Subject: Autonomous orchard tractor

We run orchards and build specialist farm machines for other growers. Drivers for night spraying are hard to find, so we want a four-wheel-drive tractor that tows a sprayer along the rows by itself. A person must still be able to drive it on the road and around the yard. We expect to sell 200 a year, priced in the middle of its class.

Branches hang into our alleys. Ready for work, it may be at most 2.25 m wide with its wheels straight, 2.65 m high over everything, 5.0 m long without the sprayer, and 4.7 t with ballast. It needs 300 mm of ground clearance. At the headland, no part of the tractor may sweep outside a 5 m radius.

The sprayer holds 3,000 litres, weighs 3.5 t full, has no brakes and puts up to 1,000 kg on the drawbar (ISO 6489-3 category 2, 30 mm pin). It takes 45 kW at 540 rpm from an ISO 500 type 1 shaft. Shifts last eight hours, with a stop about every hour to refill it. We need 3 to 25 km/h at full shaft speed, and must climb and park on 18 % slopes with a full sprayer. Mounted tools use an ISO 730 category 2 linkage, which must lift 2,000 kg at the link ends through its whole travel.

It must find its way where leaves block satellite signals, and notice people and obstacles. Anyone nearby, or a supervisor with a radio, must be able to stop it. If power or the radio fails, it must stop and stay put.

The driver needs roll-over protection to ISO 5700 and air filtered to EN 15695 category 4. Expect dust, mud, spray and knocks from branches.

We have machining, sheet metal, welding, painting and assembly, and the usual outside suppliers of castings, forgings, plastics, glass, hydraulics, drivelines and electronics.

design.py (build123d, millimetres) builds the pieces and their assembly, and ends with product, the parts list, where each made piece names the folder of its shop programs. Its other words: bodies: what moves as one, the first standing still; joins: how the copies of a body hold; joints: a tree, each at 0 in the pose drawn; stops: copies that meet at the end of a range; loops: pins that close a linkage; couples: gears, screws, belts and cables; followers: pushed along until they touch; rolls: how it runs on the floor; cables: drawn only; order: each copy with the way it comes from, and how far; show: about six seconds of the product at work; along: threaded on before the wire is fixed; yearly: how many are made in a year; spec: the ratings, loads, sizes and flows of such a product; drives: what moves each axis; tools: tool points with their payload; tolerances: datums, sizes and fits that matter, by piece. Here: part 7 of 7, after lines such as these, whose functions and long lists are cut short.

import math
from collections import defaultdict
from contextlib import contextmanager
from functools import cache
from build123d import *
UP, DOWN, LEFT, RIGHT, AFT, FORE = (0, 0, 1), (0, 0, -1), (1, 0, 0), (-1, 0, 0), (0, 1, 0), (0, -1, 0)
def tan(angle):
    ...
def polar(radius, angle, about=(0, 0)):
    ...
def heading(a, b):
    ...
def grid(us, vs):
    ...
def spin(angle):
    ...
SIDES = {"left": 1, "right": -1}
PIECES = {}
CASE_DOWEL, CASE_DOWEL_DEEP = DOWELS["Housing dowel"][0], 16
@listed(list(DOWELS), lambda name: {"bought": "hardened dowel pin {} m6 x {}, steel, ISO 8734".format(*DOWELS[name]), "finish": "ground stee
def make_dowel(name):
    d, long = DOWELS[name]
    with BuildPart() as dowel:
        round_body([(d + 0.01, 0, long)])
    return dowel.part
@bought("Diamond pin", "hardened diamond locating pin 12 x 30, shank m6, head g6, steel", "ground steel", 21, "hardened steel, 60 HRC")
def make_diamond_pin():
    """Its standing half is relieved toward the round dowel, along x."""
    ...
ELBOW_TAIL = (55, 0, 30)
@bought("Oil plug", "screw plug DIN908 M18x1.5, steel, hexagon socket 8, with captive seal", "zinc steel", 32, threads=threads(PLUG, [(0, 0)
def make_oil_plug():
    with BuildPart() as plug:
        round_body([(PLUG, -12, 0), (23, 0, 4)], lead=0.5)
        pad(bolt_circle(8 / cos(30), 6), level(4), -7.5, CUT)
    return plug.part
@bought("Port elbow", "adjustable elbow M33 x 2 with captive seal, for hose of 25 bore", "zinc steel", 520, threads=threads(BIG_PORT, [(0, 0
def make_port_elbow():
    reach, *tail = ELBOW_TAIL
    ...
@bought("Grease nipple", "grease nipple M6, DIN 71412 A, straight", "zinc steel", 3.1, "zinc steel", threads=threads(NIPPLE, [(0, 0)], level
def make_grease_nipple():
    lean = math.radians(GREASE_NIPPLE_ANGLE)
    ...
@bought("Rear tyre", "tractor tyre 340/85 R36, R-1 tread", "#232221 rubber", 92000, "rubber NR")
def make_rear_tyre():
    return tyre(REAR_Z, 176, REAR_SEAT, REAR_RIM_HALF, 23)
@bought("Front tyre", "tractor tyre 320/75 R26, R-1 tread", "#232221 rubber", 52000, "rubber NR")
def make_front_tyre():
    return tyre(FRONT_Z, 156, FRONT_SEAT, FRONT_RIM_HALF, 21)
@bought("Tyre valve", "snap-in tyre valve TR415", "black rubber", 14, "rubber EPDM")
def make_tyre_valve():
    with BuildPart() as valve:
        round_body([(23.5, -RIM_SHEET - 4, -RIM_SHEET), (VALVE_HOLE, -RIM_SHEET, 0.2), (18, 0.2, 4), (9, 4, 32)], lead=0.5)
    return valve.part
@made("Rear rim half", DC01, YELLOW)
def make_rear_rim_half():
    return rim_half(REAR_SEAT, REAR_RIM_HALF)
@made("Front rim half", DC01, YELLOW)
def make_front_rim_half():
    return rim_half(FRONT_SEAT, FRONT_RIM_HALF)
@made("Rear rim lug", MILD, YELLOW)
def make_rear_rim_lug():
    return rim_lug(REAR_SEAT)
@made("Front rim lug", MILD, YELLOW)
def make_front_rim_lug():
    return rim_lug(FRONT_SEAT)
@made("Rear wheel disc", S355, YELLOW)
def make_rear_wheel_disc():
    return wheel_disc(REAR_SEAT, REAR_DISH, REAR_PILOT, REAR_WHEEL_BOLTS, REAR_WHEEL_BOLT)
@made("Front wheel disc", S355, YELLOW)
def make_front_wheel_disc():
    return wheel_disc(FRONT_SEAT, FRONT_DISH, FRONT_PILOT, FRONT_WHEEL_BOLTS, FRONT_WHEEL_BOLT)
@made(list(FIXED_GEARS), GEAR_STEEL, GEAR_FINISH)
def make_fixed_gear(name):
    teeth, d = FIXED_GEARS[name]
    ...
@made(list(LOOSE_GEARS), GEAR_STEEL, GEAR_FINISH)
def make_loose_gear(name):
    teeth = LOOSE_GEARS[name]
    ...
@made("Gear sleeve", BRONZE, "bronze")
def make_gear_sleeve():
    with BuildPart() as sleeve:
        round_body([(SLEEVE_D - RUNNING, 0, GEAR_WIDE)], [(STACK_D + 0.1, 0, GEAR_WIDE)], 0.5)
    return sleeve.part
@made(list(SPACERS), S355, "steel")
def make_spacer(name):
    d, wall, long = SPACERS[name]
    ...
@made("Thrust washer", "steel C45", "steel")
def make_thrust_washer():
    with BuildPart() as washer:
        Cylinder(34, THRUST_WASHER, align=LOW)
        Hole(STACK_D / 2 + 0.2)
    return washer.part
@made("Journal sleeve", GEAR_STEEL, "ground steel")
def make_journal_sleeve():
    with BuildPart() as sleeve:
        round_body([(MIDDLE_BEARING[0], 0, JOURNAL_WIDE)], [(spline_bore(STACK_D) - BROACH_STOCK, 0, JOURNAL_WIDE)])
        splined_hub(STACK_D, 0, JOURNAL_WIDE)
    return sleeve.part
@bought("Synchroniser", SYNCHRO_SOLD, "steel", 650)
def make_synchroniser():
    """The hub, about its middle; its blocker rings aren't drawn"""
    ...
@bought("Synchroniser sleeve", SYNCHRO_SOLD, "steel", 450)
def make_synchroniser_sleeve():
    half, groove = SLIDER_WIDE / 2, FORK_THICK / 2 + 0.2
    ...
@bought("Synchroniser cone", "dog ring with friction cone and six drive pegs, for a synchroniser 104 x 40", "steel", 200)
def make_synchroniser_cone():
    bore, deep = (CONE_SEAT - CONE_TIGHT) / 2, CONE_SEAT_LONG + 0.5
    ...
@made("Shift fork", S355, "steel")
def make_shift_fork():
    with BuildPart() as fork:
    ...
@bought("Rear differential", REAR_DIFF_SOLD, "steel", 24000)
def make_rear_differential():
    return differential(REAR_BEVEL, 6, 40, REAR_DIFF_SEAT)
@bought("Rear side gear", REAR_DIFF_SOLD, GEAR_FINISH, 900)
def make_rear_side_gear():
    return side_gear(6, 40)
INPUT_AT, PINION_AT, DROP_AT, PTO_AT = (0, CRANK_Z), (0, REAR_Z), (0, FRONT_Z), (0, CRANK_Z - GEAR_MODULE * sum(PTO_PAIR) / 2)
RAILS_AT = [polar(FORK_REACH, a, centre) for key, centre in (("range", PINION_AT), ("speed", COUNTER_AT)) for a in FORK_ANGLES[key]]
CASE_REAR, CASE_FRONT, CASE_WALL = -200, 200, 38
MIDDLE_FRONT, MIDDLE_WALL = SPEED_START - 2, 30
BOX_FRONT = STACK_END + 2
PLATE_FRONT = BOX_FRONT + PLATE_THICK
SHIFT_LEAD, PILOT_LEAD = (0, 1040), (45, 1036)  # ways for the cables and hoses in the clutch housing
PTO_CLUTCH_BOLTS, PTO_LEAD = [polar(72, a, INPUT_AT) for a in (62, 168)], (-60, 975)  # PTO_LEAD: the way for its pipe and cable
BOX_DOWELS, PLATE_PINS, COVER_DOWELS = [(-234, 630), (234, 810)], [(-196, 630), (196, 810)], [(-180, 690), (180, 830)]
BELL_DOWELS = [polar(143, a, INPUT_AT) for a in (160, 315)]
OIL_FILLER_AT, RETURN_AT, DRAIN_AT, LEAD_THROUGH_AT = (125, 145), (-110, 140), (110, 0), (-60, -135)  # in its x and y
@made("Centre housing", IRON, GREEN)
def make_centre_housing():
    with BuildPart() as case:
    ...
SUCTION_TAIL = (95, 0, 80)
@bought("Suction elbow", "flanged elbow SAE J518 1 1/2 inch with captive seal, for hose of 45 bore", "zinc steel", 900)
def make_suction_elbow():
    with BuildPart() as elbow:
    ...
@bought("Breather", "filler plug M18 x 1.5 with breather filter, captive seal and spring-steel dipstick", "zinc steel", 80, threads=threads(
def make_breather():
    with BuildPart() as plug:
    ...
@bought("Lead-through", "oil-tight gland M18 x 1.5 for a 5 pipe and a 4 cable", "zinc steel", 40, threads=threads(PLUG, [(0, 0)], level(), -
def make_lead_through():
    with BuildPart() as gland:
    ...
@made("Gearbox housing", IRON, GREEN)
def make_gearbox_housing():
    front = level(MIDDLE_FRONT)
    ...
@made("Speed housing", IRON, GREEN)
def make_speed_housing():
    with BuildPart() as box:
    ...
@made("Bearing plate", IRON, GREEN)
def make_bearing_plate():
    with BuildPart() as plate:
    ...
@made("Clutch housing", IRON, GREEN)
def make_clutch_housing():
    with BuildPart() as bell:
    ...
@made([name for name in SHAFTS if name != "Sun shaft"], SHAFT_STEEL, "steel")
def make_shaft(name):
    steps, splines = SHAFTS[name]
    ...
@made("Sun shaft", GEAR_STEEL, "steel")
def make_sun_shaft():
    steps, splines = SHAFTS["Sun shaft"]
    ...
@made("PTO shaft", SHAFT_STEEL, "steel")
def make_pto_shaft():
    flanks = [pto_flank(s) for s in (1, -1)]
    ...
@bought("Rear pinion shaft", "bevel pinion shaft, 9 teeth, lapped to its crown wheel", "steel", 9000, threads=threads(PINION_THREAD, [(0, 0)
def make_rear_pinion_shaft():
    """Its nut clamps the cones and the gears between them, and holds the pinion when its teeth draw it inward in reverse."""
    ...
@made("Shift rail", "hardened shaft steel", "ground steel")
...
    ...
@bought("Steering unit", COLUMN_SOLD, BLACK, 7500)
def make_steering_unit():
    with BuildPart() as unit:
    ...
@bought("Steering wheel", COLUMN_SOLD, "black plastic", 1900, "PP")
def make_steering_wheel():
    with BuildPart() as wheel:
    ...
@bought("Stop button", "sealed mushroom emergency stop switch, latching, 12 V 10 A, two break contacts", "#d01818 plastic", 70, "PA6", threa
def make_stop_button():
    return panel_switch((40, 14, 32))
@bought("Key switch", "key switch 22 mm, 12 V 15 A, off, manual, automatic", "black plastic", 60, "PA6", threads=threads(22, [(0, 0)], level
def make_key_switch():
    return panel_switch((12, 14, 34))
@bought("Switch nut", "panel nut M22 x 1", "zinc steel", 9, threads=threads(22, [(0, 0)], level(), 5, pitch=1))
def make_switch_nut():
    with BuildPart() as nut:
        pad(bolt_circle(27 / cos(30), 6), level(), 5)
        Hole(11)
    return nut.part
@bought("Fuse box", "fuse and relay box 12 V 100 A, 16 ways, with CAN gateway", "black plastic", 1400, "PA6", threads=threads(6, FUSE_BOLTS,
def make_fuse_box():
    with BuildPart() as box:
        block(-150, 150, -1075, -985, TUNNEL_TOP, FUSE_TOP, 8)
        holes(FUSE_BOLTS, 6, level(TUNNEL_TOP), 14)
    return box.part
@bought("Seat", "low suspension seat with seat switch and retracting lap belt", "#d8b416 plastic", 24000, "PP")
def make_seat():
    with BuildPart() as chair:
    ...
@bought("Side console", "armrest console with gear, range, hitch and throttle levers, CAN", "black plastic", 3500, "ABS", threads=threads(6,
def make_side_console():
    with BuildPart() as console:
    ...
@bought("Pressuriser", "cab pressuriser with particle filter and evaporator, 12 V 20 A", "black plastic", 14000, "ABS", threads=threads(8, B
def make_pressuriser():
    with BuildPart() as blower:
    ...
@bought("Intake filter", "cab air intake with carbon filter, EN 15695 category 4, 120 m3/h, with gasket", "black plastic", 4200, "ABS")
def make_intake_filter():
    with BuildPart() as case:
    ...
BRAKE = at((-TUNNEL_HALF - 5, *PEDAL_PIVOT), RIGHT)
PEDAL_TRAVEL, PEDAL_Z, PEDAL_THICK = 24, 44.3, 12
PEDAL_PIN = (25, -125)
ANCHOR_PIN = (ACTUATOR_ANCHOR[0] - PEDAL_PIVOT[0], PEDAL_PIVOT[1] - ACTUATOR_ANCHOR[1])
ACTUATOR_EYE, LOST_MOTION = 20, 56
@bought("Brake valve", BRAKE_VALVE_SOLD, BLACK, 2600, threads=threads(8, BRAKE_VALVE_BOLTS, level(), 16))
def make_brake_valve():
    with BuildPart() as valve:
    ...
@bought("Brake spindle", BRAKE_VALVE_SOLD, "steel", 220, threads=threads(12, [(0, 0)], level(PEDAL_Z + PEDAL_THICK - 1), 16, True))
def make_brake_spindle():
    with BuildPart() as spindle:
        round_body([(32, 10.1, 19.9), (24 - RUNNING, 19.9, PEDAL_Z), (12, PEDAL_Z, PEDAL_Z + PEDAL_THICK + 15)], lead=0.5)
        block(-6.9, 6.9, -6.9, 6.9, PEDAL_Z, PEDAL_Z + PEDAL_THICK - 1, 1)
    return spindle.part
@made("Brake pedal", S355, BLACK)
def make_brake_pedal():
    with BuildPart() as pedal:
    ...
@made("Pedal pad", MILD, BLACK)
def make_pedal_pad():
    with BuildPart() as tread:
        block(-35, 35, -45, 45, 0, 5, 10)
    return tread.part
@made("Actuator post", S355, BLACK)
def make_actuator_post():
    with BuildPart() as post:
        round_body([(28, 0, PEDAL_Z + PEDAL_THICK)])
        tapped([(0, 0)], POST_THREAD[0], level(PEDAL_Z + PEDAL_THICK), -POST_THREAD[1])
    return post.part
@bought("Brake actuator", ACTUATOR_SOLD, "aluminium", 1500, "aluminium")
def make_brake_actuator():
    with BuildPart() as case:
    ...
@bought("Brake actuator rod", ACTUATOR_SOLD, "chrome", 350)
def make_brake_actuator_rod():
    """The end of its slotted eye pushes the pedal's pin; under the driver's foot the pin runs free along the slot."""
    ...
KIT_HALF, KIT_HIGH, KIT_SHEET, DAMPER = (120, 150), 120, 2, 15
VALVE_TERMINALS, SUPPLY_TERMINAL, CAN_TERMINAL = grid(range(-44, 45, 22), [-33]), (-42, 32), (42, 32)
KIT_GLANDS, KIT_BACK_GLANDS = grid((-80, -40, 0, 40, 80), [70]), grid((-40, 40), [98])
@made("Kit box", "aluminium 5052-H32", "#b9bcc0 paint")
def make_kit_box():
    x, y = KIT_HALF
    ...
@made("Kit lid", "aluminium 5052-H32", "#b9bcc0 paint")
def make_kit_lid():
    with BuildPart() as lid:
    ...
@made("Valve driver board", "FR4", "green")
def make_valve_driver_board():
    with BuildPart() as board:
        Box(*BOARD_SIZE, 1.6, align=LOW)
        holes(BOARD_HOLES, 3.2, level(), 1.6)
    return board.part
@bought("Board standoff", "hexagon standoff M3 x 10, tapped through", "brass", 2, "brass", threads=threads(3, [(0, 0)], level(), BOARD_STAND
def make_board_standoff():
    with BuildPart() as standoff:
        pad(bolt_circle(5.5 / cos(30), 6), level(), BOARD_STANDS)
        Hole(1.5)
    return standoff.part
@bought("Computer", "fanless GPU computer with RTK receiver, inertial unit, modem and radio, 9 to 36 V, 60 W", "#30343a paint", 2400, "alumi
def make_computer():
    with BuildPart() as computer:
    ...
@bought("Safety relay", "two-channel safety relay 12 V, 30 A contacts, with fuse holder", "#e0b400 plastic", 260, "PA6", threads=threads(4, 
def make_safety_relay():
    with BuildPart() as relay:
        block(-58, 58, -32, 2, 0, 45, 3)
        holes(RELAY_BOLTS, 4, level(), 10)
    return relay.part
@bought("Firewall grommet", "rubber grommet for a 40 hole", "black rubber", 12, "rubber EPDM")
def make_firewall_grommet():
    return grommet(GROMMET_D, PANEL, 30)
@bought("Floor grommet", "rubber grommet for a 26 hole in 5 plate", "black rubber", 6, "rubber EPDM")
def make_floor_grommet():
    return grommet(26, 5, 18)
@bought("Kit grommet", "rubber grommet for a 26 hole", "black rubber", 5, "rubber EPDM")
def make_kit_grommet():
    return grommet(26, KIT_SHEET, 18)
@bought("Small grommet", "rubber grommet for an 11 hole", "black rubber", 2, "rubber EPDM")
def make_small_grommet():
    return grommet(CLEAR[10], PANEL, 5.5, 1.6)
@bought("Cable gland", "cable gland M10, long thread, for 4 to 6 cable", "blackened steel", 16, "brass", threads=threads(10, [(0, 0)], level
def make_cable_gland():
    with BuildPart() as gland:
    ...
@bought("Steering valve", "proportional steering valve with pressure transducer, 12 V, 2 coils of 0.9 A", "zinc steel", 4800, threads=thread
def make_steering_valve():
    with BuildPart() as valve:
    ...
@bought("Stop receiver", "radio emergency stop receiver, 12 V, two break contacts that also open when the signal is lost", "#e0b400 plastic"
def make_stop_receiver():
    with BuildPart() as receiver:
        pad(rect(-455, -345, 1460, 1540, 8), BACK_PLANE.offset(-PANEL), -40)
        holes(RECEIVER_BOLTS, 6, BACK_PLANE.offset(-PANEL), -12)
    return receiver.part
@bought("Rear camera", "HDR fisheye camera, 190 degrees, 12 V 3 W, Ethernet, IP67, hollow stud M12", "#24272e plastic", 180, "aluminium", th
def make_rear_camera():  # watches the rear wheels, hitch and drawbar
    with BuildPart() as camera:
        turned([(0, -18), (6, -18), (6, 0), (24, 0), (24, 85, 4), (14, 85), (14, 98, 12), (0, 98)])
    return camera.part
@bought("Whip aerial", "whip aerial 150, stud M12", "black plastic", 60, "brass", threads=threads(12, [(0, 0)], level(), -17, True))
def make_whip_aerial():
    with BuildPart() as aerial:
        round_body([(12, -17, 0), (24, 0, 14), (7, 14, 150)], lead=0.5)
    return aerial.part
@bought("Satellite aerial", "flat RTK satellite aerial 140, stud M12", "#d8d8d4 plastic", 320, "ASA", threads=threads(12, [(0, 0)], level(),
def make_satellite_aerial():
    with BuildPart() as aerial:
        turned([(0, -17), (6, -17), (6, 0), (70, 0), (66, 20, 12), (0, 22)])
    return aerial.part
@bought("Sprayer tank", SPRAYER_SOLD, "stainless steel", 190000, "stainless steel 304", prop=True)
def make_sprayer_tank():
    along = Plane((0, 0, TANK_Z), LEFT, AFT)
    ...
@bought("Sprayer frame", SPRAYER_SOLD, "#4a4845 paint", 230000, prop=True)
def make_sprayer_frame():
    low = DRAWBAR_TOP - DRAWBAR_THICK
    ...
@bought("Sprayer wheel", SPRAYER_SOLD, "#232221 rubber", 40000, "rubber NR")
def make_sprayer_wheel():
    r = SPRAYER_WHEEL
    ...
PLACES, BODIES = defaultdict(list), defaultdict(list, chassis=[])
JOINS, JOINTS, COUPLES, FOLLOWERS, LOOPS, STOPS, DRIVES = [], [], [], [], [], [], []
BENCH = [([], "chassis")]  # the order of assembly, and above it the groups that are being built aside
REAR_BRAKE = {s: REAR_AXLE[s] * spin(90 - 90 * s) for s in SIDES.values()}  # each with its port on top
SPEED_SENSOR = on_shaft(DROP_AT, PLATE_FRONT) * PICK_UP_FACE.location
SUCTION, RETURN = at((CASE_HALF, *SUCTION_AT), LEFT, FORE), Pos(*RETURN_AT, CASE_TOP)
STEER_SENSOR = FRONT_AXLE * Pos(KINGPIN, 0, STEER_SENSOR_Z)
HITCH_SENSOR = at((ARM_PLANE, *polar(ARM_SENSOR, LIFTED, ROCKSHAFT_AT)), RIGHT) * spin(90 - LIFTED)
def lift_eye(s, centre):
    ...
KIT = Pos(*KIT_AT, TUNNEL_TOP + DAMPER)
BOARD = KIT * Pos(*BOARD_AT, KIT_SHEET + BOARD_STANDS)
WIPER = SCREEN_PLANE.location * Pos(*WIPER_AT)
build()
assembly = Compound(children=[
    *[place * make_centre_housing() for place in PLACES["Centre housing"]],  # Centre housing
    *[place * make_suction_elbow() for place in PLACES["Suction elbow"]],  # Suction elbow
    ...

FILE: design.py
# ---------------------------------------------------------------- Wiring and hoses

CABLES = []
LOOM_Z, GLAND_Z = TUNNEL_TOP + 6, KIT.position.Z + KIT_GLANDS[0][1]


def cable(d, *corners, finish="black rubber"):
    """A cable or hose along corners (x, y, z), with a body's name first where it isn't the chassis; each bend has a radius of three diameters or more."""
    bodies = [c[0] if isinstance(c[0], str) else "chassis" for c in corners]
    points = [Vector(*c[-3:]) for c in corners]
    ways = [(b - a).normalized() for a, b in zip(points, points[1:])]
    route = [(bodies[0], points[0], ways[0])]
    for body, a, p, b, before, after in zip(bodies[1:], points, points[1:], points[2:], ways, ways[1:]):
        back = min(4 * d * tan(before.get_angle(after) / 2) + d, *[(p - q).length * (0.92 if q in (points[0], points[-1]) else 0.48) for q in (a, b)])
        route += [(body, p - before * back, before), (body, p + after * back, after)]
    CABLES.append({"d": d, "finish": finish, "through": [[body, tuple(p), tuple(way)] for body, p, way in route + [(bodies[-1], points[-1], ways[-1])]]})


def spot(place, *local):
    return tuple((place * Pos(*local)).position)


def into_kit(gland, dx, dz):
    x = KIT_AT[0] + KIT_GLANDS[gland][0] + dx
    return (x, -300, GLAND_Z + dz), (x, -232, GLAND_Z + dz)


def along_tunnel(lane):
    return (200 + 9 * lane, -940, LOOM_Z), (200 + 9 * lane, -400 - 12 * lane, LOOM_Z), (285, -365 - 12 * lane, LOOM_Z + 12)


def through_firewall(hole, dx, dz, lane):
    x, z = FIREWALL_HOLES[hole][0] + dx, FIREWALL_HOLES[hole][1] + dz
    return (x, -1260, z), (x, -1160, z), (200 + 9 * lane, -1085, LOOM_Z), *along_tunnel(lane)[1:]


def to_computer(gland, dx, dz):
    outside, inside = into_kit(gland, dx, dz)
    return outside, (inside[0], -125, inside[2]), (inside[0], -80, 1163)


def from_behind(gland, dx, dz, end):
    """Through the kit box's back, and down onto the relay or the computer."""
    x, z = KIT_BACK_GLANDS[gland][0] + dx, KIT_BACK_GLANDS[gland][1] + dz
    y, top = {"relay": (-15 - dz, 47), "computer": (70, 77)}[end]
    return [spot(KIT, *p) for p in ((x, KIT_HALF[1] + 36 + 2 * dz, z), (x, y, z), (x, y, top))]


def through_floor(u, v, du, dv):
    x, y = FLOOR_LEAD[0] + u, FLOOR_LEAD[1] + v
    return (x, y, 1062), (x, y, 1125 + dv), (300, -480 + du, 1125 + dv), *into_kit(2, du, dv)


def to_take_off_clutch(dx):
    """From its valve through the centre housing's front wall and top, and forward under the cab's deck."""
    x, y, z = PTO_LEAD[0] + dx, -CASE_FRONT - PTO_VALVE_Z + dx, PTO_LEAD[1]
    return (-28, y, z), (x, y, z), (x, LEAD_THROUGH_AT[1], z), (x, LEAD_THROUGH_AT[1], 1080), (x, -200, 1074), (x, -255, 1032), (x, -330, 1032)


def on_board(centre):
    return tuple((BOARD * Pos(*centre, 8)).position)


def in_hood(*point):
    return "hood", *(HOOD * Pos(*point)).position


def beside_engine(k):
    return (246, -2440, 868 + 8 * k), (246, -2225, 868 + 8 * k), (200, -2130, 968 + 8 * k), (200, -1820, 968 + 8 * k), (200, -1740, 1012 + 8 * k), (200, -1520, 1012 + 8 * k), (200, -1450, 1070 + 8 * k)


# Rails:
#   battery, 12 V, 600 A starting, charged by the engine's 120 A alternator: starter, engine control unit and, by a 100 A link on the starter's post, fuse box
#   switched, 12 V 60 A, from the fuse box by the key switch: hood lamps 13 A, work lamps 8 A, amber lamp 2 A, wiper 3 A, pressuriser 20 A, console 1 A
#   kit, 12 V 30 A, from the fuse box to the safety relay: stop receiver, and computer 5 A, which feeds lidar, cameras, sensors and aerials through their data cables
#   drives, 12 V 20 A, behind the safety relay's contacts: reverser valve 2 A, take-off clutch 1 A, parking brake and front clutch 2 A, remote valve 3 A, valve driver board 6 A
#   The relay feeds the brake actuator (10 A) at all times, and runs it to full brake when it opens. Every cable but the battery's two has its own return.
# Drivers and inputs:
#   the steering valve's two coils and the shift cylinders' eight: low-side switches of the valve driver board, a three-core cable to each unit
#   brake actuator, reverser, clutches, parking brake, remote valve, engine, steering sensor, the hitch's angle sensor, speed sensor, console and board: the computer's CAN; lidar and cameras: its Ethernet; aerials: coaxial
#   seat switch and wiper: the fuse box's gateway; the fan is driven by the engine's belt
# Stop: the dash button, the two buttons on the cab's back and the radio receiver each open the safety relay. That cuts the engine's run line, drops the reverser to neutral,
#   opens and brakes the take-off, locks the hitch, and lets the springs apply the parking brake, as a flat battery or a stalled engine does too.
def wire_power():
    for s, end, finish in ((-1, [(-205, -2130, 905), (-205, -1740, 880), (-205, -1680, 880)], "#c0281e rubber"), (1, [(246, -2000, 905), (170, -2000, 905)], "black rubber")):
        cable(12, (s * 134, -2605, 1036), (s * 230, -2605, 1036), (s * 246, -2460, 905), (s * 246, -2225, 905), *end, finish=finish)
    cable(12, (-205, -1600, 935), (-205, -1600, 1100), (-205, -1400, 1100), (-120, -1290, 1150), (-120, -1075, 1150))
    cable(8, (150, -1030, 1125), (200, -1015, 1112), *along_tunnel(0), *into_kit(1, -3, -3), (350, -132, 1148))
    cable(5, (400, -98, 1140), (400, -80, 1140))
    cable(5, (340, -132, 1140), (338, -146, 1136), on_board(SUPPLY_TERMINAL))
    key, stop = (tuple(DASH_PLANE.from_local_coords((*c, -45))) for c in (KEY_AT, STOP_BUTTON_AT))
    cable(5, key, (key[0], -1140, 1420), (125, -1050, 1260), (125, -1050, FUSE_TOP))
    cable(5, stop, (stop[0], -1140, 1420), (-100, -1100, 1230), (209, -1020, 1215), *along_tunnel(1), *into_kit(1, 4, 3), (365, -132, 1150))
    for (u, z), dx in zip(OUTSIDE_STOPS, (4, -4)):
        cable(5, (-u, CAB_REAR - 45, z), (-u, 25, z), (-u, 25, 1320), (-u * 0.9, 80, 1250), (KIT_AT[0] + 40 + dx, 80, 1250), *from_behind(1, dx, -3, "relay"))
    cable(5, (KIT_AT[0] + 40, 94, 1460), *from_behind(1, 0, 4, "relay"))


def wire_autonomy():
    for k, start in enumerate(([(0, SENSOR_Y + 62, STAND_TOP + 21), (0, -2965, STAND_TOP + 21)], [(0, SENSOR_Y + 66, 1135), (0, -3100, 1135), (8, -3060, 1030), (8, -2965, 1030)])):
        nose = (140 + 8 * k, -2945, 860), (244 + 7 * k, -2920, 860), (244 + 7 * k, -2890, 672), (244 + 7 * k, -2560, 672), (225 + 7 * k, -2520, 850)
        cable(6, *start, *nose, *beside_engine(k), *through_firewall(3, -4 + 8 * k, -4, 2 + k), *to_computer(4, -4 + 8 * k, -3))
    socket = -STEER_SENSOR_HALF[0] - STEER_SOCKET[1]
    sensor = [("front axle", *spot(STEER_SENSOR, x, y, STEER_SOCKET_Z)) for x, y in ((socket, 0), (socket - 55, 0), (socket - 55, -65))]
    cable(5, *sensor, ("front axle", 470, -2390, 860), (350, -2420, 880), (280, -2500, 830), (246, -2490, 876), *beside_engine(2), *through_firewall(3, 0, 5, 4), *to_computer(4, 0, 4))
    cable(6, (165, -1600, 1120), (215, -1600, 1120), (215, -1420, 1150), (110, -1330, 1180), *through_firewall(2, 4, -4, 5), *to_computer(0, -4, -3))
    cable(4, (165, -1600, 1129), (215, -1600, 1129), (215, -1420, 1159), (110, -1330, 1189), *through_firewall(2, 5, 5, 7)[:2], (263, -1110, 1185), *along_tunnel(7), *into_kit(3, -6.4, 0), (412, -132, 1150))  # the engine's run line, to the safety relay
    cable(6, (100, -1280, 1290), (100, -1290, 1230), (56, -1310, 1170), *through_firewall(2, -4, 4, 6), *into_kit(1, -3, 4.5), on_board(VALVE_TERMINALS[0]))
    for rail, terminal, (u, v) in zip(RAILS_AT, VALVE_TERMINALS[1:], grid((-2.5, 2.5), (-2.5, 2.5))):
        x, y, z = FLOOR_LEAD[0] + u, FLOOR_LEAD[1] + v, SHIFT_LEAD[1] + v
        bell = (rail[0], -790, rail[1] + 16), (1.2 * rail[0], -780, 975), (u, -776, z), (u, -640, z)
        cable(4, *bell, (x, y, z), (x, y, 1125 + v), (300, -480 + u, 1125 + v), *into_kit(2, u, v), on_board(terminal))
    x, y, z = FLOOR_LEAD[0], FLOOR_LEAD[1] + 6.4, SHIFT_LEAD[1] - 6.4
    cable(4, (0, -790, COLLAR_TOP), (0, -790, z), (0, -630, z), (x, y, z), (x, y, 1133), (300, -470, 1133), *into_kit(2, 6.4, 0), (400, -132, 1150))
    cable(4, *to_take_off_clutch(2.7), (-57, -520, 1062), *through_floor(-6.4, 0, 0, 6.4), (385, -132, 1154))
    cable(4, (-25, -782, 650), (-195, -782, 650), (-195, -782, 1062), (-195, -620, 1062), *through_floor(0, -6.4, -6.4, 0), (375, -132, 1150))
    cable(4, (-10, -794, 650), (-10, -830, 650))  # on from the parking brake to the front clutch
    _, y, z = pick_up = spot(SPEED_SENSOR, 0, 0, 30)
    cable(4, pick_up, (-205, y, z), (-205, y, 1068), (-205, -600, 1068), *through_floor(6.4, 0, 0, -6.4), (385, -140, 1166), (385, -80, 1163))
    (u, z), (v, _) = BACK_LEADS
    cable(5, (130, 150, z), (-u, 150, z), (-u, 78, z), (-u, 78, 1205), *from_behind(0, 4, -3, "relay"))
    lead = [("hitch", *spot(HITCH_SENSOR, 0, 0, out)) for out in (52, 90)]
    cable(5, *lead, ("hitch", 145, 370, 1190), (175, 260, 1360), (-v, 190, z), (-v, 82, z), (-v, 82, 1212), *from_behind(0, -4, -3, "computer"))
    cable(5, (0, CAB_REAR - 18, REAR_CAMERA_AT[1]), (0, 68, REAR_CAMERA_AT[1]), (325, 68, REAR_CAMERA_AT[1]), (325, 94, 1300), *from_behind(0, 0, 4, "computer"))
    actuator = BRAKE * Pos(*ANCHOR_PIN, PEDAL_Z + PEDAL_THICK + ACTUATOR_EYE / 2) * spin(heading(ANCHOR_PIN, PEDAL_PIN))
    lead = [("brake actuator", *(actuator * Pos(x, -44)).position) for x in (22, -50)]
    cable(7, *lead, (-300, -420, 1060), (-285, -284, 1115), (235, -284, 1115), (275, -365, 1160), *into_kit(0, 4, -3), (333, -132, 1150))
    cable(5, (-310, -230, 1130), (-240, -230, 1130), (-190, -275, 1130), (245, -275, 1130), (280, -330, 1175), *to_computer(0, 0, 4))
    cable(4, on_board(CAN_TERMINAL), (452, -145, 1135), (452, -80, 1135))
    for k, ((x, y), (u, v)) in enumerate(zip(AERIALS + [GNSS_AT], grid((-2.5, 2.5), (-2.5, 2.5)))):
        post = 40 - 5 * k
        end = [(440, 87, 1620), (440, 87, 1540)] if (x, y) == AERIALS[-1] else [(560, post, 1260), (540, -340, 1200 + v), (430, -350, GLAND_Z + v), *to_computer(3, u, v)]
        cable(4, (x, y, ROOF_Z - 17), (x, y, 2150), (325, post, 2100), (560, post, 1640), *end)


def wire_lamps():
    face = lambda k, s, u, depth: in_hood(*grille_flat(k, s).from_local_coords((s * u, -60, -depth)))
    cable(7, (-60, -1075, 1150), (-60, -1270, 1150), (-150, -1270, 1400), (-215, -1330, 1500), *[in_hood(HOOP_LEAD[0], y, HOOP_LEAD[1]) for y in (-60, -900)], in_hood(-170, -1380, -40), face(1, -1, 150, 110), face(1, -1, 150, 45))
    cable(5, face(1, -1, 100, 45), face(1, -1, 100, 90), face(1, 1, 100, 90), face(1, 1, 100, 45))
    for s in SIDES.values():
        cable(4, face(1, s, 190, 45), face(1, s, 190, 100), face(0, s, 85, 12))
        pillar = (s * 250, -1150, 1250), (s * 275, -1180, 1560), (s * 535, -1165, 1665), (s * 320, -985, 2100), (s * 255, -930, 2150), (s * 255, -930, 2213)
        cable(5, (s * 60, -1050, FUSE_TOP), (s * 60, -1050, 1250), *pillar, (s * 255, -1070, 2213), (s * 290, -1085, 2120), (s * LAMP_AT[0], LAMP_AT[1] + 36, LAMP_AT[2]))
    cable(5, (-30, -1060, FUSE_TOP), (-30, -1060, 1270), (-205, -1150, 1330), spot(WIPER, 45, -80, -60), spot(WIPER, 45, -25, -60))
    rearward = lambda k: ((-150, -1050 + 20 * k, 1120), (-215 + 10 * k, -1040 + 20 * k, 1110), (-215 + 10 * k, -900, LOOM_Z))
    cable(4, *rearward(0), (-215, 75, LOOM_Z), (-520, 75, LOOM_Z), (-530, AMBER_AT[0], AMBER_AT[1]), (20 - CAB_HALF, *AMBER_AT))
    cable(7, *rearward(1), (-205, 20, LOOM_Z), (-205, 20, 1410))
    cable(4, *rearward(2), (-195, -600, LOOM_Z), (-80, -570, 1125), (-80, -520, 1125))

# Oil, from the transmission's sump through the suction hose:
#   steering, 25 l/min, 125 bar: pump, steering valve, the steering unit's four ports, the cylinder's two, and back through the oil cooler to the pump's inlet
#   hitch, 70 l/min, 200 bar: pump, remote valve, both lift cylinders, and back to the sump
#   brakes, 35 bar: master cylinder to both pistons; the pump only boosts it, and keeps its reservoir full
#   pilot, 18 bar: reverser valve and the four shift cylinders; take-off clutch, which drains into the sump; parking brake and front clutch, with a return pipe to the pump's inlet
def plumb_oil():
    x, _, z = tail = spot(SUCTION, *SUCTION_TAIL)
    cable(55, tail, (x, -380, z), (235, -660, 440), (235, -1665, 440), (235, -1665, PUMP_UNDER))
    cable(12, (222, -2240, 925), (222, -1700, 925))
    for k, start in enumerate(([(220, -1632, PUMP_TOP), (220, -1632, 1066)], [(186, -2240, 935), (186, -1900, 935), (268, -1760, 1046), (268, -1560, 1046), (220, -1470, 1046)])):
        cable(12, *start, (220, -1340, 1066 - 16 * k), (182, -1275 + 16 * k, 1140), (182, -1275 + 16 * k, 1290))
    for x, z in FIREWALL_HOLES[-2:]:
        for k in (-1, 1):
            port = DASH_PLANE.location * Pos(x / 2 + 4, -10 * k)
            cable(12, spot(port, 0, 0, -130), (x, -1146 - 8 * k, z + 6.5 * k), (x, -1266 + x / 4, z + 6.5 * k), (65, -1266 + x / 4, z + 6.5 * k))
    port = lambda s, y: ("front axle", *spot(FRONT_AXLE, s * RAM_PORT, RAM_Y + 52 + y, RAM_Z))
    down = lambda x, y, z: ((150, y, 1290), (150, y, 1130), (x + 45, y, 1010), (x + 45, y, z), (x, -1500, z))
    cable(12, *down(165, -1246, 700), (160, -1930, 700), port(1, 80), port(1, 0))
    cable(12, *down(165, -1228, 670), (135, -2006, 670), port(-1, 92), port(-1, 0))
    cable(20, (244, -1590, PUMP_TOP), (244, -1590, 1026), (244, 190, 1026), (244, 150, 1260), (130, 150, 1260))
    _, y, z = tail = spot(RETURN, *ELBOW_TAIL)
    cable(35, (75, y, 1210), (75, y, z), tail)
    for side, s in SIDES.items():
        barrel = [(f"{side} lift cylinder", *spot(lift_eye(s, LINK_PIVOT), LIFT_PORT[0], LIFT_PORT[1] + out)) for out in (75, 0)]
        cable(14, (s * 100, 160, 1210), (s * 100, 160, 1150), (s * 266, 208, 1150), *barrel)
    for k in (-1, 1):
        x, z = PILOT_LEAD[0] + 4.2 * k, PILOT_LEAD[1]
        cable(8, (244, -1625 + 6 * k, PUMP_TOP), (244, -1625 + 6 * k, 1066 - 5 * k), (244, -645 - 5 * k, 1066 - 5 * k), (x, -645 - 5 * k, z), (x, -795, z), (x - 25, -795, COLLAR_TOP))
    cable(5, *to_take_off_clutch(-2.7), (-63, -500, 1078), (232, -500, 1078), (232, -1670, 1078), (232, -1670, PUMP_TOP), finish="zinc steel")
    cable(5, (224, -1605, PUMP_UNDER), (224, -1605, 770), (224, -900, 770), (120, -780, 650), (25, -780, 650), finish="zinc steel")
    cable(5, (10, -794, 650), (10, -830, 650), finish="zinc steel")
    cable(8, (0, -830, 650), (0, -794, 650), finish="zinc steel")
    cable(8, (25, -765, 650), (125, -765, 650), (224, -895, 755), (224, -1620, 755), (224, -1620, PUMP_UNDER), finish="zinc steel")
    for x, z in RAILS_AT:
        start = polar(COLLAR_D / 2, (-25 if x > 100 else 0) if x > 0 else (180 if x < -60 else 229), INPUT_AT)
        bend = [(x, -762, start[1])] * (x > 100 or x < -60)
        end = polar(14, heading((x, z), bend[0][::2] if bend else start), (x, z))
        cable(5, (start[0], -762, start[1]), *bend, (end[0], -762, end[1]), finish="zinc steel")
    valve = lambda dy, dz: [(x, PEDAL_PIVOT[0] + dy, PEDAL_PIVOT[1] + dz) for x in (BRAKE.position.X, -220)]
    for k in (-1, 1):
        cable(8, (238, -1580 + 5 * k, PUMP_UNDER), (238, -1580 + 5 * k, 790 + 5 * k), (238, -1150 + 5 * k, 790 + 5 * k), (238, -1150 + 5 * k, 690), (-220, -1150 + 5 * k, 690), *valve(7 * k, -7)[::-1])
    union = lambda s: [spot(REAR_BRAKE[s] * BRAKE_PORT.location, 0, 0, out) for out in (70, 24)]
    cable(8, *valve(7, 7), (-235, -800, 1015), (-235, -230, 1015), (-280, -140, 1002), *union(-1))
    cable(8, *valve(-7, 7), (-235, -830, 1035), (-235, -230, 1035), (-170, -180, 1062), (284, -180, 1062), (284, -160, 1002), *union(1))


def plumb_engine():
    """Fuel feed and return, the radiator's two hoses, and refrigerant from compressor to condenser, evaporator and back; charge-air lines are left out"""
    for y in (PICK_UP_AT[1] - 12, PICK_UP_AT[1] + 12):
        cable(10, (PICK_UP_AT[0], y, TANK_BOX[5] + PICK_UP_HIGH), (PICK_UP_AT[0], y, 1110), (125, y, 1110))
    cable(36, (112, -2100, 1280), (190, -2130, 1345), (190, -2240, 1345))
    cable(36, (-132, -2100, 960), (-192, -2150, 955), (-192, -2240, 955))
    cable(12, (-205, -2130, 1015), (-205, -2240, 1015))
    for k, start in ((-1, [(-224, -2240, 985), (-224, -1960, 985), (-186, -1890, 985), (-186, -1540, 985)]), (1, [(-173, -1960, 1030), (-173, -1560, 1030)])):
        x, z, lane = FIREWALL_HOLES[4][0] + 6.5 * k, FIREWALL_HOLES[4][1], 7 * k - 239
        cable(12, *start, (x, -1440, z), (x, -1150, z), (lane, -1060, LOOM_Z + 2), (lane, 0, LOOM_Z + 2), (lane, 0, 1410))


wire_power()
wire_autonomy()
wire_lamps()
plumb_oil()
plumb_engine()

# Each housing's joint faces: their dowel holes, the face's z, and the way into the metal. The holes are bored in the set-up of their face.
DOWELLED_FACES = {
    "Centre housing": [(BOX_DOWELS, CASE_FRONT, -1), (COVER_DOWELS, CASE_REAR, 1)],
    "Rear cover": [(COVER_DOWELS, CASE_REAR, -1)],
    "Gearbox housing": [(BOX_DOWELS, CASE_FRONT, 1), (PLATE_PINS, MIDDLE_FRONT, -1)],
    "Speed housing": [(PLATE_PINS, MIDDLE_FRONT, 1), (PLATE_PINS, BOX_FRONT, -1)],
    "Bearing plate": [(PLATE_PINS, BOX_FRONT, 1), (BELL_DOWELS, PLATE_FRONT, -1)],
    "Clutch housing": [(BELL_DOWELS, PLATE_FRONT, 1)],
}
DOWEL_POSITION = 0.06
TOLERANCES = {
    piece: {"general": "ISO 2768-mK", "features": [{"at": (*centre, z + way * CASE_DOWEL_DEEP / 2), "position": DOWEL_POSITION} for centres, z, way in faces for centre in centres]}
    for piece, faces in DOWELLED_FACES.items()
}
# Once a steering arm is bolted on, the reamer is run through arm, kingpin and knuckle, and the dowels are driven in.
TOLERANCES["together"] = [[piece, "Knuckle"] for piece in ("Left steering arm", "Right steering arm", "Kingpin")]

product = {
    "name": "Driverless orchard tractor",
    "yearly": 200,
    "pieces": PIECES,
    "bodies": BODIES,
    "joins": JOINS,
    "joints": JOINTS,
    "stops": STOPS,
    "loops": LOOPS,
    "couples": COUPLES,
    "followers": FOLLOWERS,
    "drives": DRIVES,
    "rolls": {"along": FORE, "driven_by": "left rear wheel", "wheels": [[f"{side} {end} wheel", f"{piece}-{n}"] for n, side in enumerate(SIDES, 1) for end, piece in (("rear", "Rear tyre"), ("sprayer", "Sprayer wheel"))]},
    "tools": [{"on": "Drawbar-1", "at": (0, DRAWBAR_PIN_Y, DRAWBAR_TOP), "payload_kg": 1000}],
    "tolerances": TOLERANCES,
    "cables": CABLES,
    "order": BENCH[0][0],
    "show": [
        {"move": {"left rear wheel": 120, "left kingpin": -STEERED}, "seconds": 2, "steady": True},
        {"move": {"left rear wheel": 200, "left kingpin": -50, "hitch": 40, "wiper": WIPER_SWEEP}, "seconds": 1.5},
        {"move": {"left rear wheel": 300, "left kingpin": 25, "hitch": 0, "wiper": 0}, "seconds": 2.5},
        {"move": {"left kingpin": 0, "brake pedal": PEDAL_TRAVEL}, "seconds": 1},
    ],
    "spec": {"grams": 4200000, "volts": 12},  # an estimate: 3950 kg of tractor (3700 to 4200) and 250 of weights; the sprayer is its load
}
